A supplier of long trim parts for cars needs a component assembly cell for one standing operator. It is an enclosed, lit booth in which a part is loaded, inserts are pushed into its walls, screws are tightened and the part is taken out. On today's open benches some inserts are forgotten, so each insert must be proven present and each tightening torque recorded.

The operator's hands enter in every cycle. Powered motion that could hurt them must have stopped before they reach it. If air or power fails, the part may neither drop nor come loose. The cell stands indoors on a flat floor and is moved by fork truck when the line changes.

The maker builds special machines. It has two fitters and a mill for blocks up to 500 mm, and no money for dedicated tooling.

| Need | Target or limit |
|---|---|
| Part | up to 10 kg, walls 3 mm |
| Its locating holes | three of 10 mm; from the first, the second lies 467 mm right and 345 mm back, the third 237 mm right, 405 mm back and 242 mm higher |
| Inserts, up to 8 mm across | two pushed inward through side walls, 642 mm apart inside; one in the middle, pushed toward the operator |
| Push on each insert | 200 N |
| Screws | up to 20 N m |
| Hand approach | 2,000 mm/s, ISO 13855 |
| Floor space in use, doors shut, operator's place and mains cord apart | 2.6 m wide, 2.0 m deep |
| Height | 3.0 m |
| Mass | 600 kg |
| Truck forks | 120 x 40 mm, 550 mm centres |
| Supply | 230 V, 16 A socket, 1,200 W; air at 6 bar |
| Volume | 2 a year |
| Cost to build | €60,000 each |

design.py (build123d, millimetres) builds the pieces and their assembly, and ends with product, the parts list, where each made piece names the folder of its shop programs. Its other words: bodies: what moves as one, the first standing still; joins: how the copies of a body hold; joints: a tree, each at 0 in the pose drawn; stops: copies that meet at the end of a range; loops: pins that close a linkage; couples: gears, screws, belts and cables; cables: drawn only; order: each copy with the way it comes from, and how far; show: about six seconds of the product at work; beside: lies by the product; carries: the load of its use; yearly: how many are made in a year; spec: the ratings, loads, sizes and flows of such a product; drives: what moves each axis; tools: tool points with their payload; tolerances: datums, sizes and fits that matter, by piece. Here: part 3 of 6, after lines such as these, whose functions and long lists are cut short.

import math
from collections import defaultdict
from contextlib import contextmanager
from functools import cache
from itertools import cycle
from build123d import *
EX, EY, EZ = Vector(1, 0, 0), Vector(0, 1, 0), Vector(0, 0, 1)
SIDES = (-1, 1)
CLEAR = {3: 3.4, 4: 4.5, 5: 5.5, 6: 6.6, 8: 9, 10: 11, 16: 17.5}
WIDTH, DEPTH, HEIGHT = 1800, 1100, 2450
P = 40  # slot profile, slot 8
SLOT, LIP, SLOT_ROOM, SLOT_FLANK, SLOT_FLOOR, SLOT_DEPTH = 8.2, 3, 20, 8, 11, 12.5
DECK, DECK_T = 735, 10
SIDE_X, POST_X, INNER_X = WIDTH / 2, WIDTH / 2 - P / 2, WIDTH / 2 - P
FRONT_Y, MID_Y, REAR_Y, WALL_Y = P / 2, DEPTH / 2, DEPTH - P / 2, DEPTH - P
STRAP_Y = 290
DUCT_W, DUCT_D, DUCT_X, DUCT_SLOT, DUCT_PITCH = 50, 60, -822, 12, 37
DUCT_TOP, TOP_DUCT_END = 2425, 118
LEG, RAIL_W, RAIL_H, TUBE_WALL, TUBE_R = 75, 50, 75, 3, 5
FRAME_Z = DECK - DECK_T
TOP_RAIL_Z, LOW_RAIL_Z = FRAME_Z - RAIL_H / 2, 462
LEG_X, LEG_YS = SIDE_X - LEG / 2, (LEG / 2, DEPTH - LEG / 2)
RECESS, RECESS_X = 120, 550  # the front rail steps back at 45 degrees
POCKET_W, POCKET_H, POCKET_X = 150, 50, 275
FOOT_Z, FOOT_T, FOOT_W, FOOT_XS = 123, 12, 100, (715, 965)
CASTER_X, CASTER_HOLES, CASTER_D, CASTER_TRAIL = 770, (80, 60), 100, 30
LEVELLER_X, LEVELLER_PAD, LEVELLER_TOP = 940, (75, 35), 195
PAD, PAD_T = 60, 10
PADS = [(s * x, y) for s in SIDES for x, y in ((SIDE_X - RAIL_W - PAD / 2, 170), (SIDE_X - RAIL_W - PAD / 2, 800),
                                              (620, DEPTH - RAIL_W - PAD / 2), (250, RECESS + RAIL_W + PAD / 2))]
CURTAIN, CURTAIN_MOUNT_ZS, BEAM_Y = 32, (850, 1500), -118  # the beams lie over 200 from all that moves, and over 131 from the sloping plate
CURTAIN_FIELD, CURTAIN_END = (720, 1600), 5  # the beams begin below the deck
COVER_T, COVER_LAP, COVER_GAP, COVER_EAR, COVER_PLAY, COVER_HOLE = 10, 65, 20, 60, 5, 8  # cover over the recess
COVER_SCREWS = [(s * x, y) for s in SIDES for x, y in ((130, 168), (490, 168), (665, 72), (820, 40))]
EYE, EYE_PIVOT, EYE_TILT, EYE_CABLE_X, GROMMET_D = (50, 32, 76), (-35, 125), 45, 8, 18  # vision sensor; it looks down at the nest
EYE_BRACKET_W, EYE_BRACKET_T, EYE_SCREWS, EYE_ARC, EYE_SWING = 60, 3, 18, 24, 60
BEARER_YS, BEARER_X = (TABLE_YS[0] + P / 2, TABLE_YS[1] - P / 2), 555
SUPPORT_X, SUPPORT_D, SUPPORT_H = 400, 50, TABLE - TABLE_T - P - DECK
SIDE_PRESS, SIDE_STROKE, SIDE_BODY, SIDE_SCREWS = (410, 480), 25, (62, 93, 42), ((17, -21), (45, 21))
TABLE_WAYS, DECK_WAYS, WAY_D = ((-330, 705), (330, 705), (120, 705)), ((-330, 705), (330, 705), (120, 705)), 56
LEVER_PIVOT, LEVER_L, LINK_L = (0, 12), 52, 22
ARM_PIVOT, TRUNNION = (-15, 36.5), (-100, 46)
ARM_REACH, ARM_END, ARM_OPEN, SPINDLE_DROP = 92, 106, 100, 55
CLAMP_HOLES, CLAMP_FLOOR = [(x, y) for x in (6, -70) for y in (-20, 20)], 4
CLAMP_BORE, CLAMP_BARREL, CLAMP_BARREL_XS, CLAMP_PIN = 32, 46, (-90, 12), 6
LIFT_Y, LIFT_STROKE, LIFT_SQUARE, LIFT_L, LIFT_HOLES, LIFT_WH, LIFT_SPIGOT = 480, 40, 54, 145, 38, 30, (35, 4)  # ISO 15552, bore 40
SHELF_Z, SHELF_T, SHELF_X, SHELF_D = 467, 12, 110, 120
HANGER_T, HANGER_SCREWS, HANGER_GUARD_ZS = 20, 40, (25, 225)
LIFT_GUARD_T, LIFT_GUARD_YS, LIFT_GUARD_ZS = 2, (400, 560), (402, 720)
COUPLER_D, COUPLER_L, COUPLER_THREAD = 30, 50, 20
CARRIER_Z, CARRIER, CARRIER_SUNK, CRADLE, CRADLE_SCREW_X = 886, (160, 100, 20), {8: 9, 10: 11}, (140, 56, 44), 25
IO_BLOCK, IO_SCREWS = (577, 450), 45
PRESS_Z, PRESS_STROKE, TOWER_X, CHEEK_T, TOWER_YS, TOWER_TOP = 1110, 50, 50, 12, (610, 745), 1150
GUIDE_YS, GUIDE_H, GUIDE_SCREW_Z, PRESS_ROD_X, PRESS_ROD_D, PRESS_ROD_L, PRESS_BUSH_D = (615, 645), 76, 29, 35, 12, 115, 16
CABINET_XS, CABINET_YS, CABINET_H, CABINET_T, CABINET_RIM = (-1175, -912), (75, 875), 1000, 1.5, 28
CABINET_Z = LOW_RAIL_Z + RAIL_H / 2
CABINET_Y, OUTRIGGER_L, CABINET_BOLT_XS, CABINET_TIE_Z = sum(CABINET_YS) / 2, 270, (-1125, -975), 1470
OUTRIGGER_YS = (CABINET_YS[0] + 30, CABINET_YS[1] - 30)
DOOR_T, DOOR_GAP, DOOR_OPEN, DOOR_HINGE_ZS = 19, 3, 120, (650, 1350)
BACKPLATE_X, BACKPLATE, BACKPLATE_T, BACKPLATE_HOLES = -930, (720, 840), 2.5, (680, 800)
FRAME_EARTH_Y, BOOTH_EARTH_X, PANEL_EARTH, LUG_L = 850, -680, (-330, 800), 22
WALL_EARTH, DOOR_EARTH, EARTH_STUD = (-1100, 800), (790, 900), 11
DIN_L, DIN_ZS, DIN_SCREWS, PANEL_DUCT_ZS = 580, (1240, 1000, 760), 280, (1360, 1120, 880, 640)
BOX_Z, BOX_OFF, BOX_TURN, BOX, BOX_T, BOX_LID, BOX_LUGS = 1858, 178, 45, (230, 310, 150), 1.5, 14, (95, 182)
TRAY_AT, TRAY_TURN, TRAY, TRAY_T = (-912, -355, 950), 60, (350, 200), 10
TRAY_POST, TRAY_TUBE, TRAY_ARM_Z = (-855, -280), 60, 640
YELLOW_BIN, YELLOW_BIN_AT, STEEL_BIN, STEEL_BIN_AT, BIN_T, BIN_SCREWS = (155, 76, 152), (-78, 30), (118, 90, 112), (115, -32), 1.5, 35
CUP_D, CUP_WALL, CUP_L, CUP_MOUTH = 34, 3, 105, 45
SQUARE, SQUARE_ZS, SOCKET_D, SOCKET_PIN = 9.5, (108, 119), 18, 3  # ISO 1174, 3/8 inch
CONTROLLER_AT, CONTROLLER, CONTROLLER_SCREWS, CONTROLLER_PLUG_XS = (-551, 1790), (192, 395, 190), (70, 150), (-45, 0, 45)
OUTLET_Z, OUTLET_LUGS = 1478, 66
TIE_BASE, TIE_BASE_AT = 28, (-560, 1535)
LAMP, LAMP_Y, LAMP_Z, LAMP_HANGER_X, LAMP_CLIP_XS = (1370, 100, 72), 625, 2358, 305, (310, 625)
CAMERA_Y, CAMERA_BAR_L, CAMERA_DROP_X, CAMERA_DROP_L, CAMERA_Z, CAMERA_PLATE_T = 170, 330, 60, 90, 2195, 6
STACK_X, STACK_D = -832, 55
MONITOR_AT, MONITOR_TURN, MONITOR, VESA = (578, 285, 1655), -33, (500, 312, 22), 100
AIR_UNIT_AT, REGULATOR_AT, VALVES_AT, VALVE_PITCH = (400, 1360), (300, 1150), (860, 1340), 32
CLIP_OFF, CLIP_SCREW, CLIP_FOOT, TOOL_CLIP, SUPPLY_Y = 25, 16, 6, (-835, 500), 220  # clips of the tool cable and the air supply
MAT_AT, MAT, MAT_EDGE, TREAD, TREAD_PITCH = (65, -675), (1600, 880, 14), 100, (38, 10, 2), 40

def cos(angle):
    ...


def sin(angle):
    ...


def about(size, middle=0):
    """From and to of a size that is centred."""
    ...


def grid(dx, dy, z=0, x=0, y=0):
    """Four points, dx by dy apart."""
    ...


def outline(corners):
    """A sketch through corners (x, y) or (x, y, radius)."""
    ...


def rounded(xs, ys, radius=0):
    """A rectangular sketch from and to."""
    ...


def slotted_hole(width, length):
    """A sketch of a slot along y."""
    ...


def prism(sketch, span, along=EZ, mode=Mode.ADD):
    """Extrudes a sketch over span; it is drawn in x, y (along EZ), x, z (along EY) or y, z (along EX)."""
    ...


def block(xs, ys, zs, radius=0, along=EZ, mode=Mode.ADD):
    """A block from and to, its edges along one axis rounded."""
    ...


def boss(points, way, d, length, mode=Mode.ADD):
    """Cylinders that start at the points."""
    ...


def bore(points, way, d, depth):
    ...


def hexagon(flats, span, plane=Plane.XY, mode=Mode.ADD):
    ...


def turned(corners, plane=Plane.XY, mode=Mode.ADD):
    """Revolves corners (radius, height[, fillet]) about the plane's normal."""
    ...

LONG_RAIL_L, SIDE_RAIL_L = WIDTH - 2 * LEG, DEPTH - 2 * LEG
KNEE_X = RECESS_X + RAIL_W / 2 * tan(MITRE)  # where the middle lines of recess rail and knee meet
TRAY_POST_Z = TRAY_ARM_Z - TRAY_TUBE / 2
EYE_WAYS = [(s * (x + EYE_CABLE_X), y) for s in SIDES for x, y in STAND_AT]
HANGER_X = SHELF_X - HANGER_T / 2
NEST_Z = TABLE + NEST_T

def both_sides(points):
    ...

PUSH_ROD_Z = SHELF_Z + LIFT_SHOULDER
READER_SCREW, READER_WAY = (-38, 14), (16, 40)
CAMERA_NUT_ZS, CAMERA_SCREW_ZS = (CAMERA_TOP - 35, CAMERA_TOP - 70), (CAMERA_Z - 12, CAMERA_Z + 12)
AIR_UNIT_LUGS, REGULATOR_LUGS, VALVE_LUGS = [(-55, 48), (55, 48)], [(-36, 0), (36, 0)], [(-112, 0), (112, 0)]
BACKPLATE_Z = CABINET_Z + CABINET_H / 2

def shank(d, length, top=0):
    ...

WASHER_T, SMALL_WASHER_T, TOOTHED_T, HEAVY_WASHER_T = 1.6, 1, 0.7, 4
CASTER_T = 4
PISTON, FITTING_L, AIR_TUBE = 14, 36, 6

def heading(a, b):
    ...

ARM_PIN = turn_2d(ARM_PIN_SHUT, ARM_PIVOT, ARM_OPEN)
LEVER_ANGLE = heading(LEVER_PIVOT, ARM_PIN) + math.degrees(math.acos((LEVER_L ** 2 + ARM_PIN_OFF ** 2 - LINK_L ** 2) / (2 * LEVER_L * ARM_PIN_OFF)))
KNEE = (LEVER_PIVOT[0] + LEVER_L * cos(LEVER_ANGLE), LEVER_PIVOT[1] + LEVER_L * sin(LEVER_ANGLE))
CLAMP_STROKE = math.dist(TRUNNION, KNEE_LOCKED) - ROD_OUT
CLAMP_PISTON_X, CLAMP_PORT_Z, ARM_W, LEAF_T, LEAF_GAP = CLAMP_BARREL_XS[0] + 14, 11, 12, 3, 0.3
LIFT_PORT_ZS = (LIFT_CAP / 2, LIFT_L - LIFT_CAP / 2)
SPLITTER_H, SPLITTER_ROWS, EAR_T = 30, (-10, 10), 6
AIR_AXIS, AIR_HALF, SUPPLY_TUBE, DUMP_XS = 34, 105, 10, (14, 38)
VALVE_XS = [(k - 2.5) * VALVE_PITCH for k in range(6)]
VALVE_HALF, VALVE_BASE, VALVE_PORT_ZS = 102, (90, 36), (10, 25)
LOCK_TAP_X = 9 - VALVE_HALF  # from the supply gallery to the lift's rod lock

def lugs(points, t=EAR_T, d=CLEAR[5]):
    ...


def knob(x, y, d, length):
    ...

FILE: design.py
def make_regulator():
    with BuildPart() as part:
        block(about(92), about(22), (0, EAR_T), 3)
        block(about(46), about(46), (0, 56), 6, EY)
        boss([(0, 0, 56)], EZ, 36, 12)
        bore([(-23, 0, AIR_AXIS)], EX, AIR_TUBE + 0.2, 46)
        lugs(REGULATOR_LUGS)
    return part.part


def make_regulator_knob():
    return knob(0, 23, 38, 50)


def make_valve_manifold():
    height, t = VALVE_BASE
    with BuildPart() as part:
        block(about(2 * VALVE_HALF + 36), about(40), (0, EAR_T), 3)
        block(about(2 * VALVE_HALF), about(height), (0, t), 2)
        boss([(VALVE_HALF, 32, t / 2)], EX, 20, 45)  # silencer
        block(about(50), (height / 2, height / 2 + 22), (6, 30), 2)  # multipole plug
        bore([(-VALVE_HALF, 25, t / 2)], EX, SUPPLY_TUBE + 0.2, 2 * VALVE_HALF - 8)
        bore([(x, -height / 2, z) for x in VALVE_XS for z in VALVE_PORT_ZS], EY, AIR_TUBE + 0.2, 20)
        bore([(LOCK_TAP_X, -height / 2, t / 2)], EY, AIR_TUBE + 0.2, height / 2 + 25)
        lugs(VALVE_LUGS)
    return part.part


def make_valve():
    with BuildPart() as part:
        block(about(VALVE_PITCH - 8), (-42, 42), (VALVE_BASE[1], VALVE_BASE[1] + 30), 2)
        block(about(VALVE_PITCH - 10), (42, 92), (VALVE_BASE[1] + 2, VALVE_BASE[1] + 34), 2)
    return part.part


# ======================================================================== Sensors, lights and screens, all bought
PROX_THREAD, PROX_L = 44, 62


def make_presence_sensor():
    """M12 x 1; it looks along +z."""
    with BuildPart() as part:
        turned([(0, 0), (6, 0), (6, -PROX_THREAD), (5, -PROX_THREAD), (5, -PROX_L, 2), (0, -PROX_L)])
    return part.part


CURTAIN_ZS, CURTAIN_PLUG = (CURTAIN_FIELD[0] - CURTAIN_END, CURTAIN_FIELD[1] + CURTAIN_END), 16


def make_light_curtain():
    """It looks along -x."""
    with BuildPart() as part:
        block(about(CURTAIN), (-CURTAIN, 0), CURTAIN_ZS, 4)
        block((-CURTAIN / 2, 1 - CURTAIN / 2), about(16, -CURTAIN / 2), CURTAIN_FIELD, mode=Mode.SUBTRACT)
        boss([(0, -CURTAIN / 2, CURTAIN_ZS[0])], -EZ, 14, CURTAIN_PLUG)
        bore([(0, y, z) for z in CURTAIN_MOUNT_ZS for y in (0, 10 - CURTAIN)], -EY, 6, 10)
    return part.part


EYE_PLUG = 10
EYE_HOLES = {k: [(0, k * EYE[1] / 2, z) for z in (0, -EYE_ARC)] for k in SIDES}


def make_vision_sensor():
    """From its pivot; it looks along -x."""
    length, width, height = EYE
    with BuildPart() as part:
        block(about(length), about(width), about(height), 4, EX)
        boss([(-length / 2, 0, height / 4)], -EX, 28, 4)
        bore([(-length / 2 - 4, 0, height / 4)], EX, 20, 3)
        boss([(0, 0, -height / 2)], -EZ, 12, EYE_PLUG)
        for k in SIDES:
            bore(EYE_HOLES[k], EY * -k, 5, 10)
    return part.part


IO_SIZE = (54, 70, 196)
IO_SOCKETS = [(y, z) for z in (-95, -120, -145, -170) for y in (-22, 0, 22)]
IO_OUTER_SOCKETS = [(-18, -110), (18, -110)]


def make_io_block():
    """It hangs from z = 0; its sockets face -x, those of the vision sensors +x."""
    width, depth, height = IO_SIZE
    with BuildPart() as part:
        block(about(width), about(2 * IO_SCREWS + 20), (-EAR_T, 0), 4)
        block(about(width), about(depth), (-height, 0), 4)
        boss([(-width / 2, y, z) for y, z in IO_SOCKETS], -EX, 13, 10)
        boss([(width / 2, y, z) for y, z in IO_OUTER_SOCKETS], EX, 13, 10)
        boss([(0, 0, -height)], -EZ, 16, 10)
        bore([(0, k * IO_SCREWS, 0) for k in SIDES], -EZ, CLEAR[6], EAR_T)
    return part.part


def make_lamp_housing():
    length, width, height = LAMP
    with BuildPart() as part:
        block(about(length), about(width), (-26, 0), 18)
        for x, _ in both_sides([(x, 0) for x in LAMP_CLIP_XS]):  # the diffuser's clips
            block(about(28, x), about(width + 6), (-26, -4), 2)
        block(about(length - 8), about(width - 8), (-26, -12), 14, mode=Mode.SUBTRACT)
        bore([(k * LAMP_HANGER_X, 0, 0) for k in SIDES], -EZ, 6, 10)
    return part.part


def make_lamp_diffuser():
    length, width, height = LAMP
    with BuildPart() as part:
        for inset, mode in ((0, Mode.ADD), (2, Mode.SUBTRACT)):
            loft([Plane.XY.offset(-26) * rounded(about(length - 2 * inset), about(width - 2 * inset), 18 - inset),
                  Plane.XY.offset(inset - height) * rounded(about(length - 50 - 2 * inset), about(width - 24 - 2 * inset), 18 - inset)], mode=mode)
    return part.part


CAMERA_W, CAMERA_PLUG_X = 2 * (CAMERA_DROP_X - P / 2 - CAMERA_PLATE_T), 10


def make_camera():
    with BuildPart() as part:
        block(about(CAMERA_W), about(56), (-26, 26), 12, EY)
        turned([(0, -26), (27, -26), (24, -62), (19, -62), (19, -58), (0, -58)])
        boss([(k * CAMERA_PLUG_X, 0, 26) for k in SIDES], EZ, 13, 22)
        bore([(CAMERA_W / 2, 0, z - CAMERA_Z) for z in CAMERA_SCREW_ZS], -EX, 4, 9)
    return part.part


STACK_BASE, STACK_TIER, STACK_RING, STACK_CAP = 48, 36, 8, 58


def make_stack_light():
    """Base, three tiers and the sounder on top."""
    r, side = STACK_D / 2, []
    for k in range(3):
        z = STACK_BASE + k * (STACK_TIER + STACK_RING)
        side += [(r, z), (r - 8, z), (r - 8, z + STACK_TIER), (r, z + STACK_TIER)]
    top = side[-1][1] + STACK_CAP
    with BuildPart() as part:
        turned([*shank(6, 9), (P / 2, 0), (P / 2, 8), (r, 20), *side, (r - 3, top, 14), (0, top)])
    return part.part


def make_stack_lens():
    with BuildPart() as part:
        boss([(0, 0, 0)], EZ, STACK_D, STACK_TIER)
        bore([(0, 0, 0)], EZ, STACK_D - 6, STACK_TIER)
    return part.part


MONITOR_BACK, VESA_T = 46, 3
MONITOR_PLACE = Plane(MONITOR_AT, (cos(MONITOR_TURN), sin(MONITOR_TURN), 0), (sin(MONITOR_TURN), -cos(MONITOR_TURN), 0))
ARM_SCREWS = 48


def make_monitor():
    width, height, t = MONITOR
    with BuildPart() as part:
        block(about(width), about(height), (-t, 0), 3)
        loft([Plane.XY.offset(-t) * rounded(about(width - 90), about(height - 60), 20), Plane.XY.offset(-MONITOR_BACK) * rounded(about(220), about(170), 20)])
        block(about(width - 16), (16 - height / 2, height / 2 - 8), (-1, 0), mode=Mode.SUBTRACT)
        block(about(24), (-height / 2 - 6, -height / 2), (-14, -4))
        bore(grid(VESA, VESA, -MONITOR_BACK), EZ, 4, 10)  # VESA 100
    return part.part


def make_monitor_arm():
    """Drawn where it stands, as one piece with its three joints locked."""
    back, z = MONITOR_PLACE.offset(-MONITOR_BACK - VESA_T), MONITOR_AT[2]
    wrist, shoulder = back.origin - back.z_dir * 30, Vector(INNER_X - 28, MID_Y, z)
    elbow = Vector(shoulder.X - 170, MID_Y - 20, z)
    with BuildPart() as part:
        extrude(back * rounded(about(VESA + 18), about(VESA + 18), 8), amount=VESA_T, dir=back.z_dir)
        bore([back.from_local_coords(p) for p in grid(VESA, VESA)], back.z_dir, CLEAR[4], VESA_T)
        block((INNER_X - EAR_T, INNER_X), about(P - 2, MID_Y), about(2 * ARM_SCREWS + 24, z), 4, EX)
        bore([(INNER_X, MID_Y, z + k * ARM_SCREWS) for k in SIDES], -EX, CLEAR[6], EAR_T)
        boss([p - EZ * 26 for p in (wrist, elbow, shoulder)], EZ, 36, 52)
        for a, b in ((back.origin, wrist), (wrist, elbow), (elbow, shoulder), (shoulder, shoulder + EX * 24)):
            extrude(Plane(a, EZ, b - a) * rounded(about(40), about(22), 4), amount=(b - a).length, dir=(b - a).normalized())
    return part.part


def make_tool_controller():
    """x to the right, y up, z out from its plate."""
    width, height, depth = CONTROLLER
    with BuildPart() as part:
        block(about(width), about(height), (0, depth), 14)
        fillet(part.edges().group_by(Axis.Z)[-1], 8)
        block(about(138), (28, 158), (depth - 3, depth), 4, mode=Mode.SUBTRACT)
        with Locations((0, 17, depth + 1)), GridLocations(32, 0, 4, 1):  # soft keys
            Box(20, 10, 2)
        with Locations((0, -58, depth + 1)), GridLocations(24, 21, 5, 5):  # keypad
            Box(17, 13, 2)
        block(about(56), (-3, 6), (depth, depth + 2))
        block(about(44, -52), about(30, -146), (depth, depth + 3), 3)
        boss([(x, -height / 2, depth - 70) for x in CONTROLLER_PLUG_XS], -EY, 24, 18)
        bore(grid(2 * CONTROLLER_SCREWS[0], 2 * CONTROLLER_SCREWS[1]), EZ, 6, 13)
    return part.part


def make_controller_screen():
    with BuildPart() as part:
        block(about(137), (28.5, 157.5), (CONTROLLER[2] - 3, CONTROLLER[2] - 1), 4)
    return part.part


def make_controller_knob():
    with BuildPart() as part:
        boss([(50, -146, CONTROLLER[2])], EZ, 44, 9)
        block(about(10, 50), about(42, -146), (CONTROLLER[2] + 9, CONTROLLER[2] + 22), 3)
    return part.part


OUTLET = (74, 112, 48)


def make_outlet_box():
    width, height, depth = OUTLET
    with BuildPart() as part:
        block(about(width), about(height), (0, depth), 6)
        block(about(22), about(2 * OUTLET_LUGS + 18), (0, 4), 4)
        boss([(0, 22, depth)], EZ, 34, 22)  # the controller's plug
        boss([(0, -22, depth)], EZ, 34, 2)
        bore([(k * 9.5, -22, depth + 2) for k in SIDES], -EZ, 5, 18)  # the spare socket
        boss([(0, 0, depth)], EZ, 7, 2)  # the cover's screw, and its seam
        block(about(width + 2), about(height + 2), (depth - 5, depth - 4), mode=Mode.SUBTRACT)
        block(about(width - 2), about(height - 2), (depth - 5, depth - 4), 5)
        boss([(22, -height / 2, depth - 18)], -EY, 22, 22)
        lugs([(0, k * OUTLET_LUGS) for k in SIDES], 4, CLEAR[6])
    return part.part


def make_tie_base():
    with BuildPart() as part:
        block(about(TIE_BASE), about(TIE_BASE), (0, 2), 2)
        block(about(10), about(10), (2, 6), 1)
        block(about(10), about(5), (2, 4), mode=Mode.SUBTRACT)
    return part.part


def duct(length, width, depth, pitch):
    """Slotted wiring duct with its lid, along x from 0; its back is z = 0, and slots lie in both walls."""
    with BuildPart() as part:
        block((0, length), about(width), (0, depth))
        block((0, length), about(width - 3), (2, depth - 2), mode=Mode.SUBTRACT)
        with Locations(*[(k * pitch, 0, depth / 2 + 2) for k in range(1, int((length - DUCT_SLOT) / pitch) + 1)]):
            Box(DUCT_SLOT, width, depth - 16, mode=Mode.SUBTRACT)
    return part.part


def make_corner_duct():
    return duct(DUCT_TOP - DECK, DUCT_W, DUCT_D, DUCT_PITCH)


def make_top_duct():
    return duct(TOP_DUCT_END - DUCT_X - DUCT_W / 2, DUCT_W, DUCT_D, DUCT_PITCH)


def make_document_pocket():
    with BuildPart() as part:
        block(about(320), about(235), (0, 14), 4)
        block(about(314), (-114, 120), (2, 12), mode=Mode.SUBTRACT)
    return part.part


def make_sleeve():
    with BuildPart() as part:
        block(about(220), about(305), (0, 2), 3)
    return part.part


def tread(rows, y=0):
    """Rows of raised lozenges, in turn to the left and to the right, on their strips of mat."""
    (length, _, t), (long, wide, high) = MAT, TREAD
    lozenge = outline([(long / 2, 0), (0, wide / 2), (-long / 2, 0), (0, -wide / 2)]).face()
    with BuildPart(mode=Mode.PRIVATE) as row:
        block(about(length), about(TREAD_PITCH), (0, t))
        extrude([Pos((k + 0.5) * TREAD_PITCH - length / 2, 0, t) * Rot(Z=45 + 90 * k) * lozenge for k in range(length // TREAD_PITCH)], amount=high, dir=EZ)
    with Locations(*[Location((0, y + (k - (rows - 1) / 2) * TREAD_PITCH), 180 * k) for k in range(rows)]):
        add(row.part, clean=False)


def make_mat():
    with BuildPart() as part:
        tread((MAT[1] - 2 * MAT_EDGE) // TREAD_PITCH)
    return part.part


def make_mat_ramp():
    length, width, t = MAT
    flat = width / 2 - MAT_EDGE + 2 * TREAD_PITCH
    with BuildPart() as part:
        prism(outline([(flat, 0), (width / 2, 0), (width / 2, 3), (flat, t)]), about(length), EX)
        tread(2, flat - TREAD_PITCH)
    return part.part

def make_mains_plug():
    with BuildPart() as part:
        turned([(0, 0), (9, 0), (14, 30), (24, 45, 4), (24, 85), (21, 85), (21, 120), (0, 120)])
    return part.part


# ======================================================================== Operator box and start button, bought
HMI_AT, HMI_SIZE, HMI_SCREWS = (18, 78), (126, 120), 55
BUTTON_Y, BUTTON_XS, LID_SCREW_X, BOX_GLAND_XS, BOX_GLAND_Z = -64, (-45, 14, 68), 100, (-72, -38), 70
BOX_BODY, BOX_SLOT = BOX[2] - BOX_T, 10


def make_operator_box():
    """x to the right, y up, z out from its back."""
    width, height, _ = BOX
    with BuildPart() as part:
        block(about(width - 4), about(height - 4), (0, BOX_BODY), 3)
        block(about(width - 4), about(2 * BOX_LUGS[1] + 36), (0, 3), 5)
        block(about(width + 6), about(height + 6), about(3, BOX[2] - BOX_LID - 6), 6)  # drip rim
        block(about(width - 4 - 2 * BOX_T), about(height - 4 - 2 * BOX_T), (3, BOX_BODY), 1.5, mode=Mode.SUBTRACT)
        block((LID_SCREW_X - 7, width / 2 - 3), about(16), (BOX_BODY - 12, BOX_BODY))
        bore([(LID_SCREW_X, 0, BOX_BODY)], -EZ, 5, 12)
        for x, y, _ in grid(2 * BOX_LUGS[0], 2 * BOX_LUGS[1]):  # slots in the flanges; the box hangs on their upper ends
            prism(Pos(x, y - BOX_SLOT / 2) * slotted_hole(CLEAR[6], CLEAR[6] + BOX_SLOT), (0, 3), mode=Mode.SUBTRACT)
        bore([(x, 2 - height / 2, BOX_GLAND_Z) for x in BOX_GLAND_XS], EY, 20.4, BOX_T)
    return part.part


def make_operator_lid():
    width, height, depth = BOX
    with BuildPart() as part:
        block(about(width), about(height), (depth - BOX_LID, depth), 5)
        boss([(-width / 2 - 2, 15 - height / 2, depth - BOX_LID + 3)], EY, 6, height - 30)
        block(about(width - 2 * BOX_T), about(height - 2 * BOX_T), (depth - BOX_LID, BOX_BODY), 3.5, mode=Mode.SUBTRACT)
        block(about(HMI_SIZE[0] - 26, HMI_AT[0]), about(HMI_SIZE[1] - 20, HMI_AT[1]), (BOX_BODY, depth), mode=Mode.SUBTRACT)
        bore([(HMI_AT[0] + k * (HMI_SCREWS + 1), HMI_AT[1], depth) for k in SIDES], -EZ, CLEAR[4], BOX_T)
        bore([(x, BUTTON_Y, depth) for x in BUTTON_XS], -EZ, 22.5, BOX_T)  # 22 mm buttons
        block(about(18, LID_SCREW_X), about(44), (depth, depth + BOX_T), 3)  # the pad of its screw
        bore([(LID_SCREW_X, 0, BOX_BODY)], EZ, CLEAR[5], 2 * BOX_T)
    return part.part


def make_touch_panel():
    width, height = HMI_SIZE
    with BuildPart() as part:
        block(about(width), about(height), (0, 9), 5)
        block(about(width - 27), about(height - 21), (-38, 0))
        block(about(width - 12), about(height - 12), (8, 9), 2, mode=Mode.SUBTRACT)  # inside its bezel
        block(about(width - 28), (-22, height / 2 - 14), (7, 8), mode=Mode.SUBTRACT)
        for x in (-36, -12, 12, 36):
            block(about(16, x), about(12, -40), (8, 9))
        bore([(k * (HMI_SCREWS + 1), 0, 0) for k in SIDES], EZ, 4, 7.5)
    return part.part


BUTTON_THREAD, COLLAR_T = 14, 12


def make_stop_button():
    with BuildPart() as part:
        turned([(0, -BUTTON_THREAD), (11, -BUTTON_THREAD), (11, COLLAR_T), (15, COLLAR_T), (15, COLLAR_T + 14), (21, COLLAR_T + 16), (21, COLLAR_T + 30, 8), (0, COLLAR_T + 32)])
    return part.part


def make_stop_collar():
    with BuildPart() as part:
        turned([(11.2, 0), (30, 0), (30, 3), (21, COLLAR_T), (11.2, COLLAR_T)])
    return part.part


def make_push_button():
    with BuildPart() as part:
        turned([(0, -BUTTON_THREAD), (11, -BUTTON_THREAD), (11, 0), (15, 0), (15, 12, 2), (12, 12), (12, 10), (0, 11)])
    return part.part


def make_contact_block():
    with BuildPart() as part:
        block(about(30), about(42), (-48, 0), 3)
        bore([(0, 0, 0)], -EZ, 22, BUTTON_THREAD)
    return part.part


START_SKIRT = 3


def make_start_cover():
    """A hood that keeps sleeves and parts out of the beam; it is open toward -y."""
    with BuildPart() as part:
        for inset, mode in ((0, Mode.ADD), (START_SKIRT, Mode.SUBTRACT)):
            loft([Plane.XY.offset(z) * rounded(about(w - 2 * inset), about(d - 2 * inset), r - inset)
                  for z, w, d, r in ((inset, 100, 76, 22), (45, 92, 72, 24), (80, 68, 60, 24), (96 - inset, 36, 36, 16))], mode=mode)
        block(about(56), (-45, -15), (18, 64), 12, EY, Mode.SUBTRACT)
        bore([(0, 0, 0)], EZ, 30.5, START_SKIRT)
    return part.part


def make_start_button():
    with BuildPart() as part:
        block(about(56), about(42), (START_SKIRT, 50), 6)
        block(about(30), about(42), (34, 70), 12, EY, Mode.SUBTRACT)
        boss([(0, 0, START_SKIRT)], -EZ, 30, 26)
    return part.part


READER = (46, 30, 166)


def make_code_reader():
    width, depth, height = READER
    with BuildPart() as part:
        block(about(width - 12), (0, depth), (0, height - 30), 5)
        block(about(width), (0, depth), (height - 40, height), 6, EY)
        block(about(width - 12), (0, 2), (height - 13, height - 4), mode=Mode.SUBTRACT)
        bore([(0, 0, READER_SCREW[1] - BIN_T)], EY, 5, 12)
    return part.part


# ======================================================================== Control cabinet and what it holds, bought
DOOR_X = CABINET_XS[0] - DOOR_GAP
DOOR_AXIS = (CABINET_XS[0] - 10, CABINET_YS[1] + 20)
LOCK_AT = (CABINET_YS[0] + 48, BACKPLATE_Z)
# The field cables, from the front: twelve have four terminals each, five go plug to plug, and the rest end on the mains and earth terminals
ENTRIES = ("start", "reader", "sender", "left block", "right block", "receiver", "dump 1", "dump 2", "pressure", "hatch", "lamp", "monitor supply",
           "video", "camera", "tool network", "stack light", "valves", "outlet", "cord", "booth earth", "frame earth")
ENTRY_Z, ENTRY_PITCH, ENTRY_COUNT, ENTRY_D, ENTRY_T = 545, 20, len(ENTRIES), 12, 10
ENTRY_YS = [CABINET_Y + (k - ENTRY_COUNT // 2) * ENTRY_PITCH for k in range(ENTRY_COUNT)]
ENTRY_SCREW_YS = (ENTRY_YS[0] - 28, ENTRY_YS[-1] + 28)
ROOF_GLANDS = ((-1085, 120), (-1045, 120))
ISOLATOR_AT = (-1060, 1300)
STUD_T = CABINET_XS[1] - CABINET_T - BACKPLATE_X


def earth_stud(foot, way):
    boss([foot], way, 14, EARTH_STUD)
    bore([Vector(foot) + way], way, 6, EARTH_STUD)


def make_cabinet():
    """Drawn where it stands; its maker cuts the holes to order."""
    (x0, x1), (y0, y1), z0, z1, t = CABINET_XS, CABINET_YS, CABINET_Z, CABINET_Z + CABINET_H, CABINET_T
    studs = [(BACKPLATE_X, y, z) for y, z, _ in grid(*BACKPLATE_HOLES, 0, CABINET_Y, BACKPLATE_Z)]
    with BuildPart() as part:
        block((x0, x1), (y0, y1), (z0, z1), 3, EX)
        block((x0 + t, x1 - t), (y0 + t, y1 - t), (z0 + t, z1 - t), 1.5, EX, Mode.SUBTRACT)
        block((x0, x0 + t), (y0 + CABINET_RIM, y1 - CABINET_RIM), (z0 + CABINET_RIM, z1 - CABINET_RIM), 8, EX, Mode.SUBTRACT)
        boss(studs, EX, 14, STUD_T)
        bore(studs, EX, 6, STUD_T - 1)
        earth_stud((WALL_EARTH[0], y1 - t, WALL_EARTH[1]), -EY)
        for z in DOOR_HINGE_ZS:  # lift-off hinges: lug, pin, and a finger for the stop that such hinges have inside
            block((DOOR_AXIS[0] - 7, x0 + 20), (y1 - 0.5, DOOR_AXIS[1] + 7), (z - 25, z))
            block((DOOR_AXIS[0] - 8, x0), (y1 - 1, y1 + 12), (z - 25, z), mode=Mode.SUBTRACT)
            boss([(*DOOR_AXIS, z)], EZ, 6, 22)
            stop = Plane((*DOOR_AXIS, z - 10), (cos(-90 - DOOR_OPEN), sin(-90 - DOOR_OPEN), 0), EZ)
            extrude(stop * rounded((0, 15), (-9, 0)), amount=10, dir=EZ)
            extrude(stop * rounded((8, 15), (-9, -3)), amount=30, dir=EZ)
        bore([(x, y, z0) for x in CABINET_BOLT_XS for y in OUTRIGGER_YS], EZ, CLEAR[6], t)
        bore([(x1, MID_Y, CABINET_TIE_Z)], -EX, CLEAR[6], t)
        block((x1 - t, x1), (ENTRY_YS[0] - 14, ENTRY_YS[-1] + 14), about(26, ENTRY_Z), mode=Mode.SUBTRACT)
        bore([(x1, y, ENTRY_Z) for y in ENTRY_SCREW_YS], -EX, CLEAR[5], t)
        bore([(x, y, z1) for x, y in ROOF_GLANDS], -EZ, 20.4, t)
        bore([(ISOLATOR_AT[0], y1, ISOLATOR_AT[1])], -EY, 22.5, t)
    return part.part


SEAL_XS = (CABINET_XS[0] - 2.8, CABINET_XS[0] + 1.2)  # 4 thick, squeezed by 30%


def seal_ring(xs):
    (y0, y1), z0, z1 = CABINET_YS, CABINET_Z, CABINET_Z + CABINET_H
    for inset, mode in ((5, Mode.ADD), (15, Mode.SUBTRACT)):
        block(xs, (y0 + inset, y1 - inset), (z0 + inset, z1 - inset), 2, EX, mode)


def make_cabinet_door():
    (y0, y1), z0, z1, t, face = CABINET_YS, CABINET_Z, CABINET_Z + CABINET_H, CABINET_T, DOOR_X - DOOR_T
    with BuildPart() as part:
        block((face, DOOR_X), (y0, y1), (z0, z1), 3, EX)
        block((face + t, DOOR_X), (y0 + t, y1 - t), (z0 + t, z1 - t), 1.5, EX, Mode.SUBTRACT)
        seal_ring((face + t, SEAL_XS[0]))
        earth_stud((face + t, *DOOR_EARTH), EX)
        for z in DOOR_HINGE_ZS:
            block(about(6, DOOR_AXIS[0]), (y1 - 1, DOOR_AXIS[1]), (z, z + 25))
            boss([(*DOOR_AXIS, z)], EZ, 14, 25)
            bore([(*DOOR_AXIS, z)], EZ, 6.1, 23)
        boss([(face - 4, *LOCK_AT)], EX, 26, DOOR_T + DOOR_GAP + t + 4)
        bore([(face - 4, *LOCK_AT)], EX, 12.1, 40)
    return part.part


def make_cabinet_seal():
    with BuildPart() as part:
        seal_ring(SEAL_XS)
    return part.part


def make_cabinet_lock():
    face, inside = DOOR_X - DOOR_T - 4, CABINET_XS[0] + CABINET_T
    with BuildPart() as part:
        boss([(face - 4, *LOCK_AT)], EX, 20, 4)
        boss([(face, *LOCK_AT)], EX, 12, inside - face)
        low, high = about(18, LOCK_AT[1])
        prism(outline([(inside, low + 6), (inside + 2, low), (inside + 4, low), (inside + 4, high), (inside + 2, high), (inside, high - 6)]),
              (LOCK_AT[0] - 29, LOCK_AT[0] + 10), EY)  # the cam, with a ramp at each edge
        block((face - 4, face - 2), about(14, LOCK_AT[0]), about(3, LOCK_AT[1]), mode=Mode.SUBTRACT)
    return part.part


def entry_frame(mode):
    """It is split along its grommets, so that leads are laid in with their plugs on; mode takes the upper bar away."""
    xs = (CABINET_XS[1], CABINET_XS[1] + ENTRY_T)
    with BuildPart() as part:
        block(xs, (ENTRY_SCREW_YS[0] - 10, ENTRY_SCREW_YS[1] + 10), about(44, ENTRY_Z), 6, EX)
        bore([(xs[0], y, ENTRY_Z) for y in ENTRY_YS], EX, ENTRY_D, ENTRY_T)
        bore([(xs[0], y, ENTRY_Z) for y in ENTRY_SCREW_YS], EX, 5, ENTRY_T)
        block(xs, (ENTRY_YS[0] - 14, ENTRY_YS[-1] + 14), (ENTRY_Z, ENTRY_Z + 22), mode=mode)
    return part.part


def make_entry_plate():
    return entry_frame(Mode.SUBTRACT)


def make_entry_bar():
    return entry_frame(Mode.INTERSECT)


def make_isolator_handle():
    with BuildPart() as part:
        block(about(64), about(64), (0, 8), 6)
        boss([(0, 0, 8)], EZ, 46, 8)
        block(about(12), about(50), (16, 32), 4)
        boss([(0, 0, 0)], -EZ, 22, BUTTON_THREAD)
    return part.part


def make_isolator():
    with BuildPart() as part:
        block(about(54), about(70), (-62, 0), 3)
        bore([(0, 0, 0)], -EZ, 22, BUTTON_THREAD)
    return part.part


LUG_T = 1


def make_earth_lug():
    with BuildPart() as part:
        block((-6, LUG_L), about(12), (0, LUG_T), 5)
        boss([(10, 0, 2.7)], EX, 5, LUG_L - 10)
        bore([(0, 0, 0)], EZ, CLEAR[6], LUG_T)
    return part.part


DIN_W, DIN_H, DIN_T = 35, 7.5, 1  # EN 60715 top-hat rail
PANEL_DUCT, PANEL_DUCT_L, PANEL_DUCT_PITCH = (40, 70), 600, 20


def make_din_rail():
    half = [(DIN_W / 2, DIN_H), (12.5, DIN_H), (12.5, DIN_T)], [(13.5, 0), (13.5, DIN_H - DIN_T), (DIN_W / 2, DIN_H - DIN_T)]
    inner, outer = half
    with BuildPart() as part:
        prism(outline([*inner, *[(-y, z) for y, z in inner[::-1]], *[(-y, z) for y, z in outer[::-1]], *outer]), about(DIN_L), EX)
        bore([(k * DIN_SCREWS, 0, 0) for k in SIDES], EZ, CLEAR[5], DIN_T)
    return part.part


def make_panel_duct():
    return duct(PANEL_DUCT_L, *PANEL_DUCT, PANEL_DUCT_PITCH)


def make_riser_duct():
    return duct(PANEL_DUCT_ZS[0] - PANEL_DUCT_ZS[-1] + PANEL_DUCT[0], *PANEL_DUCT, PANEL_DUCT_PITCH)


# name: width, height, depth, the height of its nose, ways
DIN_DEVICES = {"RCBO": (36, 85, 72, 45, 2), "Breaker": (36, 85, 72, 45, 2), "Power supply": (60, 125, 125, 110, 4), "Contactor": (45, 80, 95, 45, 4),
               "Circuit protector": (72, 90, 100, 50, 8), "Network switch": (36, 110, 90, 96, 2), "Vision PC": (40, 110, 110, 96, 2),
               "PLC": (160, 100, 85, 50, 14), "Safety controller": (68, 100, 115, 60, 10), "Relay board": (140, 80, 56, 30, 8),
               "Terminal strip": (120, 55, 56, 14, 24), "Mains terminals": (40, 55, 56, 14, 6), "Return terminals": (55, 55, 56, 14, 11),
               "Earth terminals": (60, 55, 56, 14, 8)}
UP, DOWN, SOCKET_Z, SOCKET_OUT = 1, -1, 30, 10
# name: for each lead that plugs into it, the socket's x, side and z
DIN_SOCKETS = {"Relay board": {"valves": (42, DOWN, SOCKET_Z), "stack light": (62, DOWN, SOCKET_Z), "outputs": (42, UP, 20)},
               "Network switch": {"tool network": (-10, DOWN, SOCKET_Z), "camera": (10, DOWN, SOCKET_Z), "PLC network": (-10, UP, 28), "PC network": (10, UP, 36)},
               "Vision PC": {"video": (-13, DOWN, SOCKET_Z), "PC network": (7, UP, 36)},
               "Safety controller": {"buttons": (5, UP, 52)},
               "PLC": {"PLC network": (-60, UP, 28), "outputs": (-40, UP, 20), "touch panel": (0, UP, 44)}}


def din_device(name):
    """It hooks under the rail's flanges; x along the rail, z out from the backplate."""
    width, height, depth, nose, ways = DIN_DEVICES[name]
    with BuildPart() as part:
        block(about(width), about(height), (3, depth - 12))
        block(about(width), about(nose), (depth - 12, depth))
        block(about(width), about(DIN_W), (DIN_H - DIN_T, DIN_H), mode=Mode.SUBTRACT)
        block(about(width), about(DIN_W - 1.2), (0, DIN_H), mode=Mode.SUBTRACT)
        bore([((k + 0.5) * width / ways - width / 2, s * (height + nose) / 4, depth - 12) for k in range(ways) for s in SIDES], -EZ, min(5, width / ways - 1), 4)
        for x, side, z in DIN_SOCKETS.get(name, {}).values():
            block(about(12, x), about(SOCKET_OUT, side * (height + SOCKET_OUT) / 2), about(16, z))
    return part.part


def make_rcbo():
    return din_device("RCBO")


def make_vision_pc():
    return din_device("Vision PC")


def make_breaker():
    return din_device("Breaker")


def make_power_supply():
    return din_device("Power supply")


def make_contactor():
    return din_device("Contactor")


def make_network_switch():
    return din_device("Network switch")


def make_plc():
    return din_device("PLC")


def make_safety_controller():
    return din_device("Safety controller")


def make_relay_board():
    return din_device("Relay board")


def make_terminal_strip():
    return din_device("Terminal strip")


def make_circuit_protector():
    return din_device("Circuit protector")


def make_mains_terminals():
    return din_device("Mains terminals")


def make_return_terminals():
    return din_device("Return terminals")


def make_earth_terminals():
    return din_device("Earth terminals")


# ======================================================================== Angle nutrunner, bought
# z along the spindle, x along the handle, both from where their axes cross.
ALONG = Plane.YZ
NECK_END, GEAR_XS, MOTOR_XS, HANDLE_END, TOOL_END, SOCKET_END = 62, (104, 152), (166, 256), 330, 395, 182
SPINDLE_BEARINGS, PINION_BEARINGS, ROTOR_BEARINGS = (-17, 30), (22, 52), (156, 260)
TOOL_BAND_XS = (108, 314)


def ring(outer, inner, span, plane=ALONG):
    with BuildPart() as part:
        turned([(inner / 2, span[0]), (outer / 2, span[0]), (outer / 2, span[1]), (inner / 2, span[1])], plane)
    return part.part


def make_tool_head():
    nose = (CUP_D - 2 * CUP_WALL - 1) / 2
    with BuildPart() as part:
        turned([(0, -22), (16.5, -22, 8), (16.5, 22), (15.5, 30), (15.5, 33), (17, 33), (17, 39), (15.5, 39), (15.5, CUP_MOUTH), (nose, CUP_MOUTH),
                (nose, CUP_MOUTH + 60, 2), (0, CUP_MOUTH + 60)])
        turned([(0, 0), (13, 0), (13, 36), (16, 46), (16, NECK_END), (0, NECK_END)], ALONG)
        turned([(0, -18), (8, -18), (8, -12), (12.5, -12), (12.5, 14), (8, 14), (8, 35), (6.5, 35), (6.5, CUP_MOUTH + 4), (10.5, CUP_MOUTH + 4),
                (10.5, CUP_MOUTH + 60), (0, CUP_MOUTH + 60)], mode=Mode.SUBTRACT)
        bore([(0, 0, 0)], EX, 16, NECK_END)
        bore([(0, 0, 35)], EZ, 14, 4)
    return part.part


def make_tool_bearing():
    return ring(16, 8.05, (0, 5), Plane.XY)


def make_tool_seal():
    return ring(14, 8.05, (35, 39), Plane.XY)


SOCKET_PIN_AT = (0, -SOCKET_D / 2, sum(SQUARE_ZS) / 2)


def make_tool_spindle():
    """With its crown wheel and its 3/8 inch square."""
    with BuildPart() as part:
        turned([(0, -17), (4, -17), (4, -11.9), (11.5, -11.9), (11.5, -8.2), (7, -5), (4, -5), (4, 41), (6, 41), (6, CUP_MOUTH + 6),
                (9.5, CUP_MOUTH + 6), (9.5, SQUARE_ZS[0]), (0, SQUARE_ZS[0])])
        block(about(SQUARE), about(SQUARE), SQUARE_ZS, 1)
        bore([SOCKET_PIN_AT], EY, SOCKET_PIN + 0.1, SOCKET_D)
    return part.part


def make_bit_socket():
    """With a 6 mm hexagon bit."""
    (start, end), r, bit = SQUARE_ZS, SOCKET_D / 2, SOCKET_END - 22
    with BuildPart() as part:
        turned([(0, start), (r, start), (r, end + 8), (7, end + 14), (7, bit - 6), (4, bit), (0, bit)])
        hexagon(6, (bit, SOCKET_END))
        block(about(SQUARE + 0.1), about(SQUARE + 0.1), (start, end + 1), mode=Mode.SUBTRACT)
        bore([SOCKET_PIN_AT], EY, SOCKET_PIN, SOCKET_D)
    return part.part


def make_tool_pinion():
    """With the carrier of the last planetary stage."""
    with BuildPart() as part:
        turned([(0, 7.2), (4.6, 7.2), (7.6, 11.4), (7.6, 16), (4, 16), (4, GEAR_XS[0] + 2), (13, GEAR_XS[0] + 2), (13, GEAR_XS[0] + 22), (0, GEAR_XS[0] + 22)], ALONG)
    return part.part


def make_tool_transducer():
    with BuildPart() as part:
        turned([(5, NECK_END), (17, NECK_END), (18, GEAR_XS[0]), (5, GEAR_XS[0])], ALONG)
        block((NECK_END + 2, GEAR_XS[0] - 6), about(14), (-20, -14), 3)  # result lights
    return part.part


def make_tool_reducer():
    with BuildPart() as part:
        turned([(13.5, GEAR_XS[0]), (16, GEAR_XS[0]), (16, GEAR_XS[1]), (4.5, GEAR_XS[1]), (4.5, GEAR_XS[0] + 23), (13.5, GEAR_XS[0] + 23)], ALONG)
    return part.part


def make_tool_handle():
    grooves = [[(r, x), (r - 1.5, x), (r - 1.5, x + 8), (r, x + 8)] for r, x in zip((19.5, 21), TOOL_BAND_XS)]
    with BuildPart() as part:
        turned([(16, GEAR_XS[0]), (19.5, GEAR_XS[0]), *grooves[0], (19.5, 150), (21, 200), (19.5, 280), *grooves[1], (21, HANDLE_END), (13, HANDLE_END + 14),
                (12, TOOL_END - 25), (8, TOOL_END), (0, TOOL_END), (0, HANDLE_END), (16, HANDLE_END), (16, ROTOR_BEARINGS[1] + 5), (8, ROTOR_BEARINGS[1] + 5),
                (8, ROTOR_BEARINGS[1]), (16, ROTOR_BEARINGS[1]), (16, ROTOR_BEARINGS[0] + 5), (8, ROTOR_BEARINGS[0] + 5), (8, ROTOR_BEARINGS[0]), (16, ROTOR_BEARINGS[0])], ALONG)
        prism(outline([(205, -19), (290, -18), (290, -25, 3), (215, -28, 5)]), about(14), EY)  # trigger
    return part.part


def make_tool_band(k):
    r = (19.5, 21)[k]
    return ring(2 * r + 1, 2 * r - 3, (TOOL_BAND_XS[k], TOOL_BAND_XS[k] + 8))


def make_tool_stator():
    return ring(32, 19.6, MOTOR_XS)


def make_tool_rotor():
    """With the sun pinion at its front and the resolver's rotor at its back."""
    with BuildPart() as part:
        turned([(0, GEAR_XS[0] + 23), (4, GEAR_XS[0] + 23), (4, MOTOR_XS[0]), (9.5, MOTOR_XS[0]), (9.5, MOTOR_XS[1]), (4, MOTOR_XS[1]), (4, 268),
                (7, 268), (7, 280), (0, 280)], ALONG)
    return part.part


def make_tool_resolver():
    return ring(32, 14.6, (268, 280))


def make_tool_board():
    with BuildPart() as part:
        block((286, HANDLE_END), about(31.8), about(1.6))
        block((296, 310), about(14), (0.8, 3))
    return part.part


# ======================================================================== Where every copy goes, in the order of assembly
PLACES, BODIES, JOINS, JOINTS, LOOPS, STOPS, DRIVES, COUPLES = defaultdict(list), {"frame": []}, [], [], [], [], [], []
ORDER, BENCHES = [], [[]]


def at(point, z=EZ, x=None):
    """A place: origin, z axis and x axis."""
    return Location(Plane(origin=point, x_dir=x, z_dir=z))


def copies(name, places, body=None):
    names = []
    for place in places if isinstance(places, list) else [places]:
        PLACES[name].append(place)
        names.append(f"{name}-{len(PLACES[name])}")
    if body:
        BODIES.setdefault(body, []).extend(names)
    return names


def step(names, way, travel, **more):
    BENCHES[-1].append({"put": list(names), "from": Vector(way), "travel": travel, **more})
    return names


def put(name, places, way=EZ, travel=150, body=None):
    return step(copies(name, places, body), way, travel)


@contextmanager
def bench(name, way=None, travel=None, path=None):
    """What is put inside is built aside, and then comes in as one."""
    BENCHES.append([])
    yield
    ORDER.append({"group": name, "steps": BENCHES.pop()})
    BENCHES[-1].append({"put": ["@" + name], **({"path": path} if path else {"from": Vector(way), "travel": travel})})


@contextmanager
def moving(body):
    """What is put inside moves as one."""
    before = {name: len(places) for name, places in PLACES.items()}
    yield
    BODIES[body] = [f"{name}-{k + 1}" for name, places in PLACES.items() for k in range(before.get(name, 0), len(places))]


def join(some, others, kind):
    JOINS.extend([a, b, kind] for a in some for b in others)


def join_each(some, others, kind):
    JOINS.extend([a, b, kind] for a, b in zip(some, others))


def screws(name, points, way, body=None, room=6):
    """Screws whose heads bear at the points, and look along way."""
    return put(name, [at(p, way) for p in points], way, int(name.rpartition("x")[2]) + room, body)


def washered_screws(name, washer_name, t, points, way, body=None, room=6):
    """Screws on washers, t thick, that lie at the points."""
    put(washer_name, [at(p, way) for p in points], way, 30 + room, body)
    screws(name, lifted(points, way, t), way, body, room)


def rivet_nuts(size, points, way, piece):
    join(put(f"Rivet nut M{size}", [at(p, way) for p in points], way, 20), [piece], "crimp")


def push_in(name, places, way, pieces):
    """Caps and plugs, which hold by ribs that are left out."""
    names = put(name, places, way, 30)
    join_each(names, pieces * len(names) if len(pieces) == 1 else pieces, "press")
    return names


def snap_in(name, places, way, plate):
    join(put(name, places, way, 30), plate, "snap")


def slot_nuts(points, normal, along, body=None, travel=15):
    """Hammer nuts under points on a profile's face: each drops into its slot and is turned."""
    for point in points:
        seat = Vector(point) - normal * LIP
        step(copies("Hammer nut", at(seat, normal, along.cross(normal)), body), normal, travel, turn={"at": seat, "axis": normal, "angle": 90})


def lifted(points, way, by):
    return [Vector(p) + way * by for p in points]


def within(place, points):
    """Points of a piece, in the cell's frame."""
    return [(place * Pos(*p)).position for p in points]


def axis_of(place, way):
    return (place * Pos(way)).position - place.position


def member(name, start, way, across, length, ends, comes, travel, body=None):
    """A slot profile whose end screws slide into the slots of its neighbours."""
    with bench(f"{name.lower()} {len(PLACES[name]) + 1}", comes, travel):
        put(name, at(start, way, across), body=body)
        for end in ends:
            out = way if end else -way
            screws("Button screw M8x20", [Vector(start) + way * (end * length) + out * LIP], out, body)


def through_profile(points, way):
    """Screws that hold a profile on the points; their heads bear on the floor of its far slot."""
    screws("Cap screw M6x35", lifted(points, way, P - SLOT_DEPTH), way, room=SLOT_DEPTH + 6)


def glaze(name, middle, out, across, comes, travel, body=None):
    """A panel with its gasket, slid into the slots."""
    place = at(Vector(middle) - out * (SLOT / 2), out, across)
    with bench(f"{name.lower()} panel {len(PLACES[name + ' panel']) + 1}", comes, travel):
        join(put(name + " panel", place, body=body), put(name + " gasket", place, out, 20, body), "glue")


def fit_base():
    """MIG-welded in a jig, then painted."""
    corners = [(s, y) for s in SIDES for y in LEG_YS]
    feet = [at((s * LEG_X, y, FOOT_Z), EZ, EX * s) for s, y in corners]
    plates = put("Foot plate", feet)
    legs = put("Leg", [Pos(s * LEG_X, y, FOOT_Z + FOOT_T) for s, y in corners])
    join_each(plates, legs, "weld")
    front_legs, rear_legs = legs[0::2], legs[1::2]
    rails = {}
    for name, z in (("Low side rail", LOW_RAIL_Z), ("Top side rail", TOP_RAIL_Z)):
        rails[z] = put(name, [at((s * (SIDE_X - RAIL_W / 2), LEG, z), EY, EX * s) for s in SIDES], EZ, 400)
        for rail, pair in zip(rails[z], (legs[:2], legs[2:])):
            join([rail], pair, "weld")
    long = []
    for y, z, pair in ((RAIL_W / 2, LOW_RAIL_Z, front_legs), (DEPTH - RAIL_W / 2, LOW_RAIL_Z, rear_legs), (DEPTH - RAIL_W / 2, TOP_RAIL_Z, rear_legs)):
        long += put("Long rail", at((-LONG_RAIL_L / 2, y, z), EX, EY), EZ, 400)
        join(long[-1:], pair, "weld")
    join(put("Fork pocket", [at((s * POCKET_X, 0, LOW_RAIL_Z - (RAIL_H + POCKET_H) / 2), EY, EX) for s in SIDES], -EY, DEPTH + 20), long[:2], "weld")
    stubs = put("Front stub", [at((s * (SIDE_X - LEG), RAIL_W / 2, TOP_RAIL_Z), EX * -s, -EY) for s in SIDES])
    knees = put("Knee", [at((s * (KNEE_X + RECESS), RAIL_W / 2, TOP_RAIL_Z), (-s, 1, 0), (s, 1, 0)) for s in SIDES])
    recess = put("Recess rail", at((-KNEE_X, RECESS + RAIL_W / 2, TOP_RAIL_Z), EX, -EY))
    join_each(stubs, front_legs, "weld")
    join_each(stubs, knees, "weld")
    join(knees, recess, "weld")
    join(put("Deck bearer", [at((s * SUPPORT_X, RECESS + RAIL_W, TOP_RAIL_Z), EY, EX) for s in SIDES]), recess + long[2:], "weld")
    pads = put("Deck pad", [Pos(x, y, FRAME_Z - PAD_T) for x, y in PADS])
    join_each(pads, [rail for side in rails[TOP_RAIL_Z] for rail in (side, side, long[2], recess[0])], "weld")
    roots = [at((-SIDE_X, y, LOW_RAIL_Z), -EX, -EY) for y in OUTRIGGER_YS]
    outriggers = put("Outrigger", roots, -EX)
    join(outriggers, rails[LOW_RAIL_Z][:1], "weld")
    arm = put("Tray arm", at((TRAY_POST[0], 0, TRAY_ARM_Z), -EY, EX), -EY)
    post = put("Tray post", Pos(*TRAY_POST, TRAY_POST_Z), -EY)
    join(arm, legs[:1] + post, "weld")
    tray = put("Tray", TRAY_PLACE)
    join(tray, post, "weld")
    push_in("Outrigger plug", [root * Pos(0, 0, OUTRIGGER_L) for root in roots], -EX, outriggers)
    push_in("Post plug", at((*TRAY_POST, TRAY_POST_Z), -EZ, EX), -EZ, post)
    snap_in("Grommet", TRAY_PLACE * Pos(*READER_WAY), EZ, tray)
    for s, rail in zip(SIDES, rails[TOP_RAIL_Z]):
        rivet_nuts(6, [(s * SIDE_X, MID_Y + k * STRAP_Y, TOP_RAIL_Z) for k in SIDES], EX * s, rail)
    for y, outrigger in zip(OUTRIGGER_YS, outriggers):
        rivet_nuts(6, [(x, y, CABINET_Z) for x in CABINET_BOLT_XS], EZ, outrigger)
    rivet_nuts(6, [FRAME_LUG.position], EZ, rails[LOW_RAIL_Z][0])
    for (s, y), swivel in zip(corners, (100, 60, 180, 120)):
        middle = Pos(s * CASTER_X, y, 0)
        step(copies("Caster plate", middle) + copies("Caster fork", middle * Rot(Z=swivel)) + copies("Caster wheel", middle * Rot(Z=swivel)), -EZ, 60)
        foot = Pos(s * LEVELLER_X, y, 0)
        with bench(f"leveller {len(PLACES['Leveller pad']) + 1}", -EZ, 90):
            step(copies("Leveller pad", foot) + copies("Leveller stud", foot), EZ, 20)
            put("Nut M16", foot * at((0, 0, FOOT_Z), -EZ), EZ, 95)
    bolts = [p for s, y in corners for p in grid(*CASTER_HOLES, FOOT_Z + FOOT_T, s * CASTER_X, y)]
    screws("Cap screw M8x25", bolts, EZ)
    put("Nut M8", [at(p, -EZ) for p in lifted(bolts, -EZ, FOOT_T + CASTER_T)], -EZ, 11)
    put("Nut M16", [Pos(s * LEVELLER_X, y, FOOT_Z + FOOT_T) for s, y in corners], EZ, 70)


TRAY_PLACE = Pos(*TRAY_AT) * Rot(Z=TRAY_TURN)


def fit_fittings(places, body=None, name="Speed controller"):
    way, (a, b) = axis_of(places[0], EZ), (place.position for place in places)
    put(name, [at(p, way, way.cross(b - a)) for p in (a, b)], way, 20, body)


def fit_clip(place):
    put("Cable clip", place, axis_of(place, EZ), 20)
    screws("Button screw M6x16", within(place, [(CLIP_SCREW, 0, CLIP_FOOT)]), axis_of(place, EZ))


def fit_deck():
    with bench("deck", EZ, 500):
        deck = put("Deck", Pos(0, 0, FRAME_Z))
        feet = [(s * SUPPORT_X, y, DECK) for s in SIDES for y in BEARER_YS]
        put("Support", [Pos(*p) for p in feet])
        screws("Sunk screw M8x25", lifted(feet, -EZ, DECK_T), -EZ)
        snap_in("Deck bush", [Pos(x, y, DECK) for x, y in DECK_WAYS], EZ, deck)
        snap_in("Grommet", [at((x, y, FRAME_Z), -EZ) for x, y in EYE_WAYS], -EZ, deck)
        fit_clip(at((*TOOL_CLIP, FRAME_Z), -EZ, EX))
        put("IO block", [at((s * IO_BLOCK[0], IO_BLOCK[1], FRAME_Z), EZ, EX * s) for s in SIDES], -EZ)
        screws("Button screw M6x16", [(s * IO_BLOCK[0], IO_BLOCK[1] + k * IO_SCREWS, FRAME_Z - EAR_T) for s in SIDES for k in SIDES], -EZ)
        with bench("lift", -EZ, 100):
            put("Lift shelf", Pos(0, LIFT_Y, SHELF_Z - SHELF_T))
            foot = Pos(0, LIFT_Y, SHELF_Z)
            step(copies("Lift cylinder", foot) + copies("Lift piston", foot, "lift"), EZ, 50)
            screws("Cap screw M6x25", grid(LIFT_HOLES, LIFT_HOLES, SHELF_Z - SHELF_T, 0, LIFT_Y), -EZ)
            fit_fittings([at(p, EY) for p in LIFT_PORTS], name="Lift speed controller")
            put("Push rod", Pos(0, LIFT_Y, PUSH_ROD_Z), body="lift")
            put("Hanger", [at((s * HANGER_X, LIFT_Y, SHELF_Z), EX, EY) for s in SIDES], EZ, 300)
            screws("Cap screw M8x30", grid(2 * HANGER_X, 2 * HANGER_SCREWS, SHELF_Z - SHELF_T, 0, LIFT_Y), -EZ)
        screws("Sunk screw M8x25", grid(2 * HANGER_X, 2 * HANGER_SCREWS, DECK, 0, LIFT_Y), EZ)
        put("Lift guard", Pos(0, 0, 0), -EZ, 330)
        for s in SIDES:
            screws("Button screw M6x16", [(s * (SHELF_X + LIFT_GUARD_T), LIFT_Y, SHELF_Z + z) for z in HANGER_GUARD_ZS], EX * s)
    screws("Sunk screw M8x20", [(x, y, DECK) for x, y in PADS], EZ)
    put("Recess cover", Pos(0, 0, DECK))  # its screws have a nylon patch and go in dry, at 2.5 N m, so that it doesn't craze
    washered_screws("Button screw M6x20", "Wide washer", WASHER_T, [(x, y, DECK + COVER_T) for x, y in COVER_SCREWS], EZ)
    put("Rod coupler", Pos(0, LIFT_Y, CARRIER_Z - COUPLER_L), EZ, 30, "lift")
    slide("lift", (0, LIFT_Y, SHELF_Z), EZ, LIFT_STROKE, ["Lift cylinder-1", "Lift piston-1"], 40, 80, brake=True)


LIFT_PORTS = [Vector(0, LIFT_Y + LIFT_SQUARE / 2, SHELF_Z + z) for z in LIFT_PORT_ZS]
WORKING_BAR, MOST_BAR = 5, 6


def slide(name, point, way, stroke, by, bore_d, speed, on="frame", moves=None, **more):
    """An axis that an air cylinder drives; its piston meets the end caps."""
    area = math.pi * bore_d ** 2 / 4
    JOINTS.append({"name": name, "type": "slide", "on": on, "moves": moves or name, "at": Vector(point), "axis": way, "range": [0, stroke]})
    DRIVES.append({"joint": name, "by": by, "rated": int(area * WORKING_BAR / 10), "peak": int(area * MOST_BAR / 10), "speed": speed, **more})
    STOPS.extend({"joint": name, "at": end, "between": by[::-1]} for end in (0, stroke))


def hinge(name, on, point, axis, moves=None, **more):
    JOINTS.append({"name": name, "type": "hinge", "on": on, "moves": moves or name, "at": point, "axis": axis, **more})


CLAMPS = {}  # name: the place of its barrel


def fit_clamp(name, place):
    def posed(point, angle):
        return place * Pos(point[0], 0, point[1]) * Rot(Y=-angle)

    up, pins, aim = axis_of(place, EZ), axis_of(place, EY), heading(TRUNNION, KNEE)
    barrel, rod, lever, link, arm = (f"{name} {part}" for part in ("barrel", "rod", "lever", "link", "arm"))
    CLAMPS[name] = posed(TRUNNION, aim)
    by = copies("Clamp barrel", CLAMPS[name], barrel) + copies("Clamp rod", posed(KNEE, aim), rod)
    with bench(name, up, 120):
        step(copies("Clamp base", place) + by + copies("Clamp lever", posed(LEVER_PIVOT, LEVER_ANGLE), lever)
             + copies("Clamp link", posed(KNEE, heading(KNEE, ARM_PIN)), link) + copies("Clamp arm", posed(ARM_PIVOT, ARM_OPEN), arm)
             + copies("Clamp tip", posed(ARM_PIVOT, ARM_OPEN), arm), up, 20)
        fit_fittings([CLAMPS[name] * at((CLAMP_BARREL_XS[0], 0, k * CLAMP_PORT_Z), -EX) for k in SIDES], barrel)
    screws("Cap screw M6x16", within(place, [(x, y, CLAMP_FLOOR) for x, y in CLAMP_HOLES]), up)
    trunnion, knee, lever_pivot, arm_pivot, arm_pin = within(place, [(x, 0, z) for x, z in (TRUNNION, KNEE, LEVER_PIVOT, ARM_PIVOT, ARM_PIN)])
    hinge(barrel, "frame", trunnion, pins)
    slide(name, trunnion, axis_of(CLAMPS[name], EX), CLAMP_STROKE, by, CLAMP_BORE, 150, barrel, rod)
    hinge(lever, "frame", lever_pivot, pins)
    hinge(link, lever, knee, pins)
    hinge(arm, "frame", arm_pivot, pins)
    LOOPS.extend([{"between": [rod, lever], "at": knee, "axis": pins}, {"between": [link, arm], "at": arm_pin, "axis": pins}])


SENSORS = defaultdict(list)  # side: the places of its presence sensors

SIDE_CYLINDERS = {s: at((s * SIDE_PRESS[0], SIDE_PRESS[1], NEST_Z), EZ, EX * -s) for s in SIDES}
PRESS_PLACE = at((0, GUIDE_YS[1], PRESS_Z), -EY, -EX)


def fit_sensor(side, face, looks, nut_at):
    SENSORS[side].append(at(face, looks))
    put("Presence sensor", SENSORS[side][-1], -looks, 26)
    put("Thin nut M12", at(Vector(face) - looks * nut_at, -looks), -looks, PROX_L - nut_at + 2)
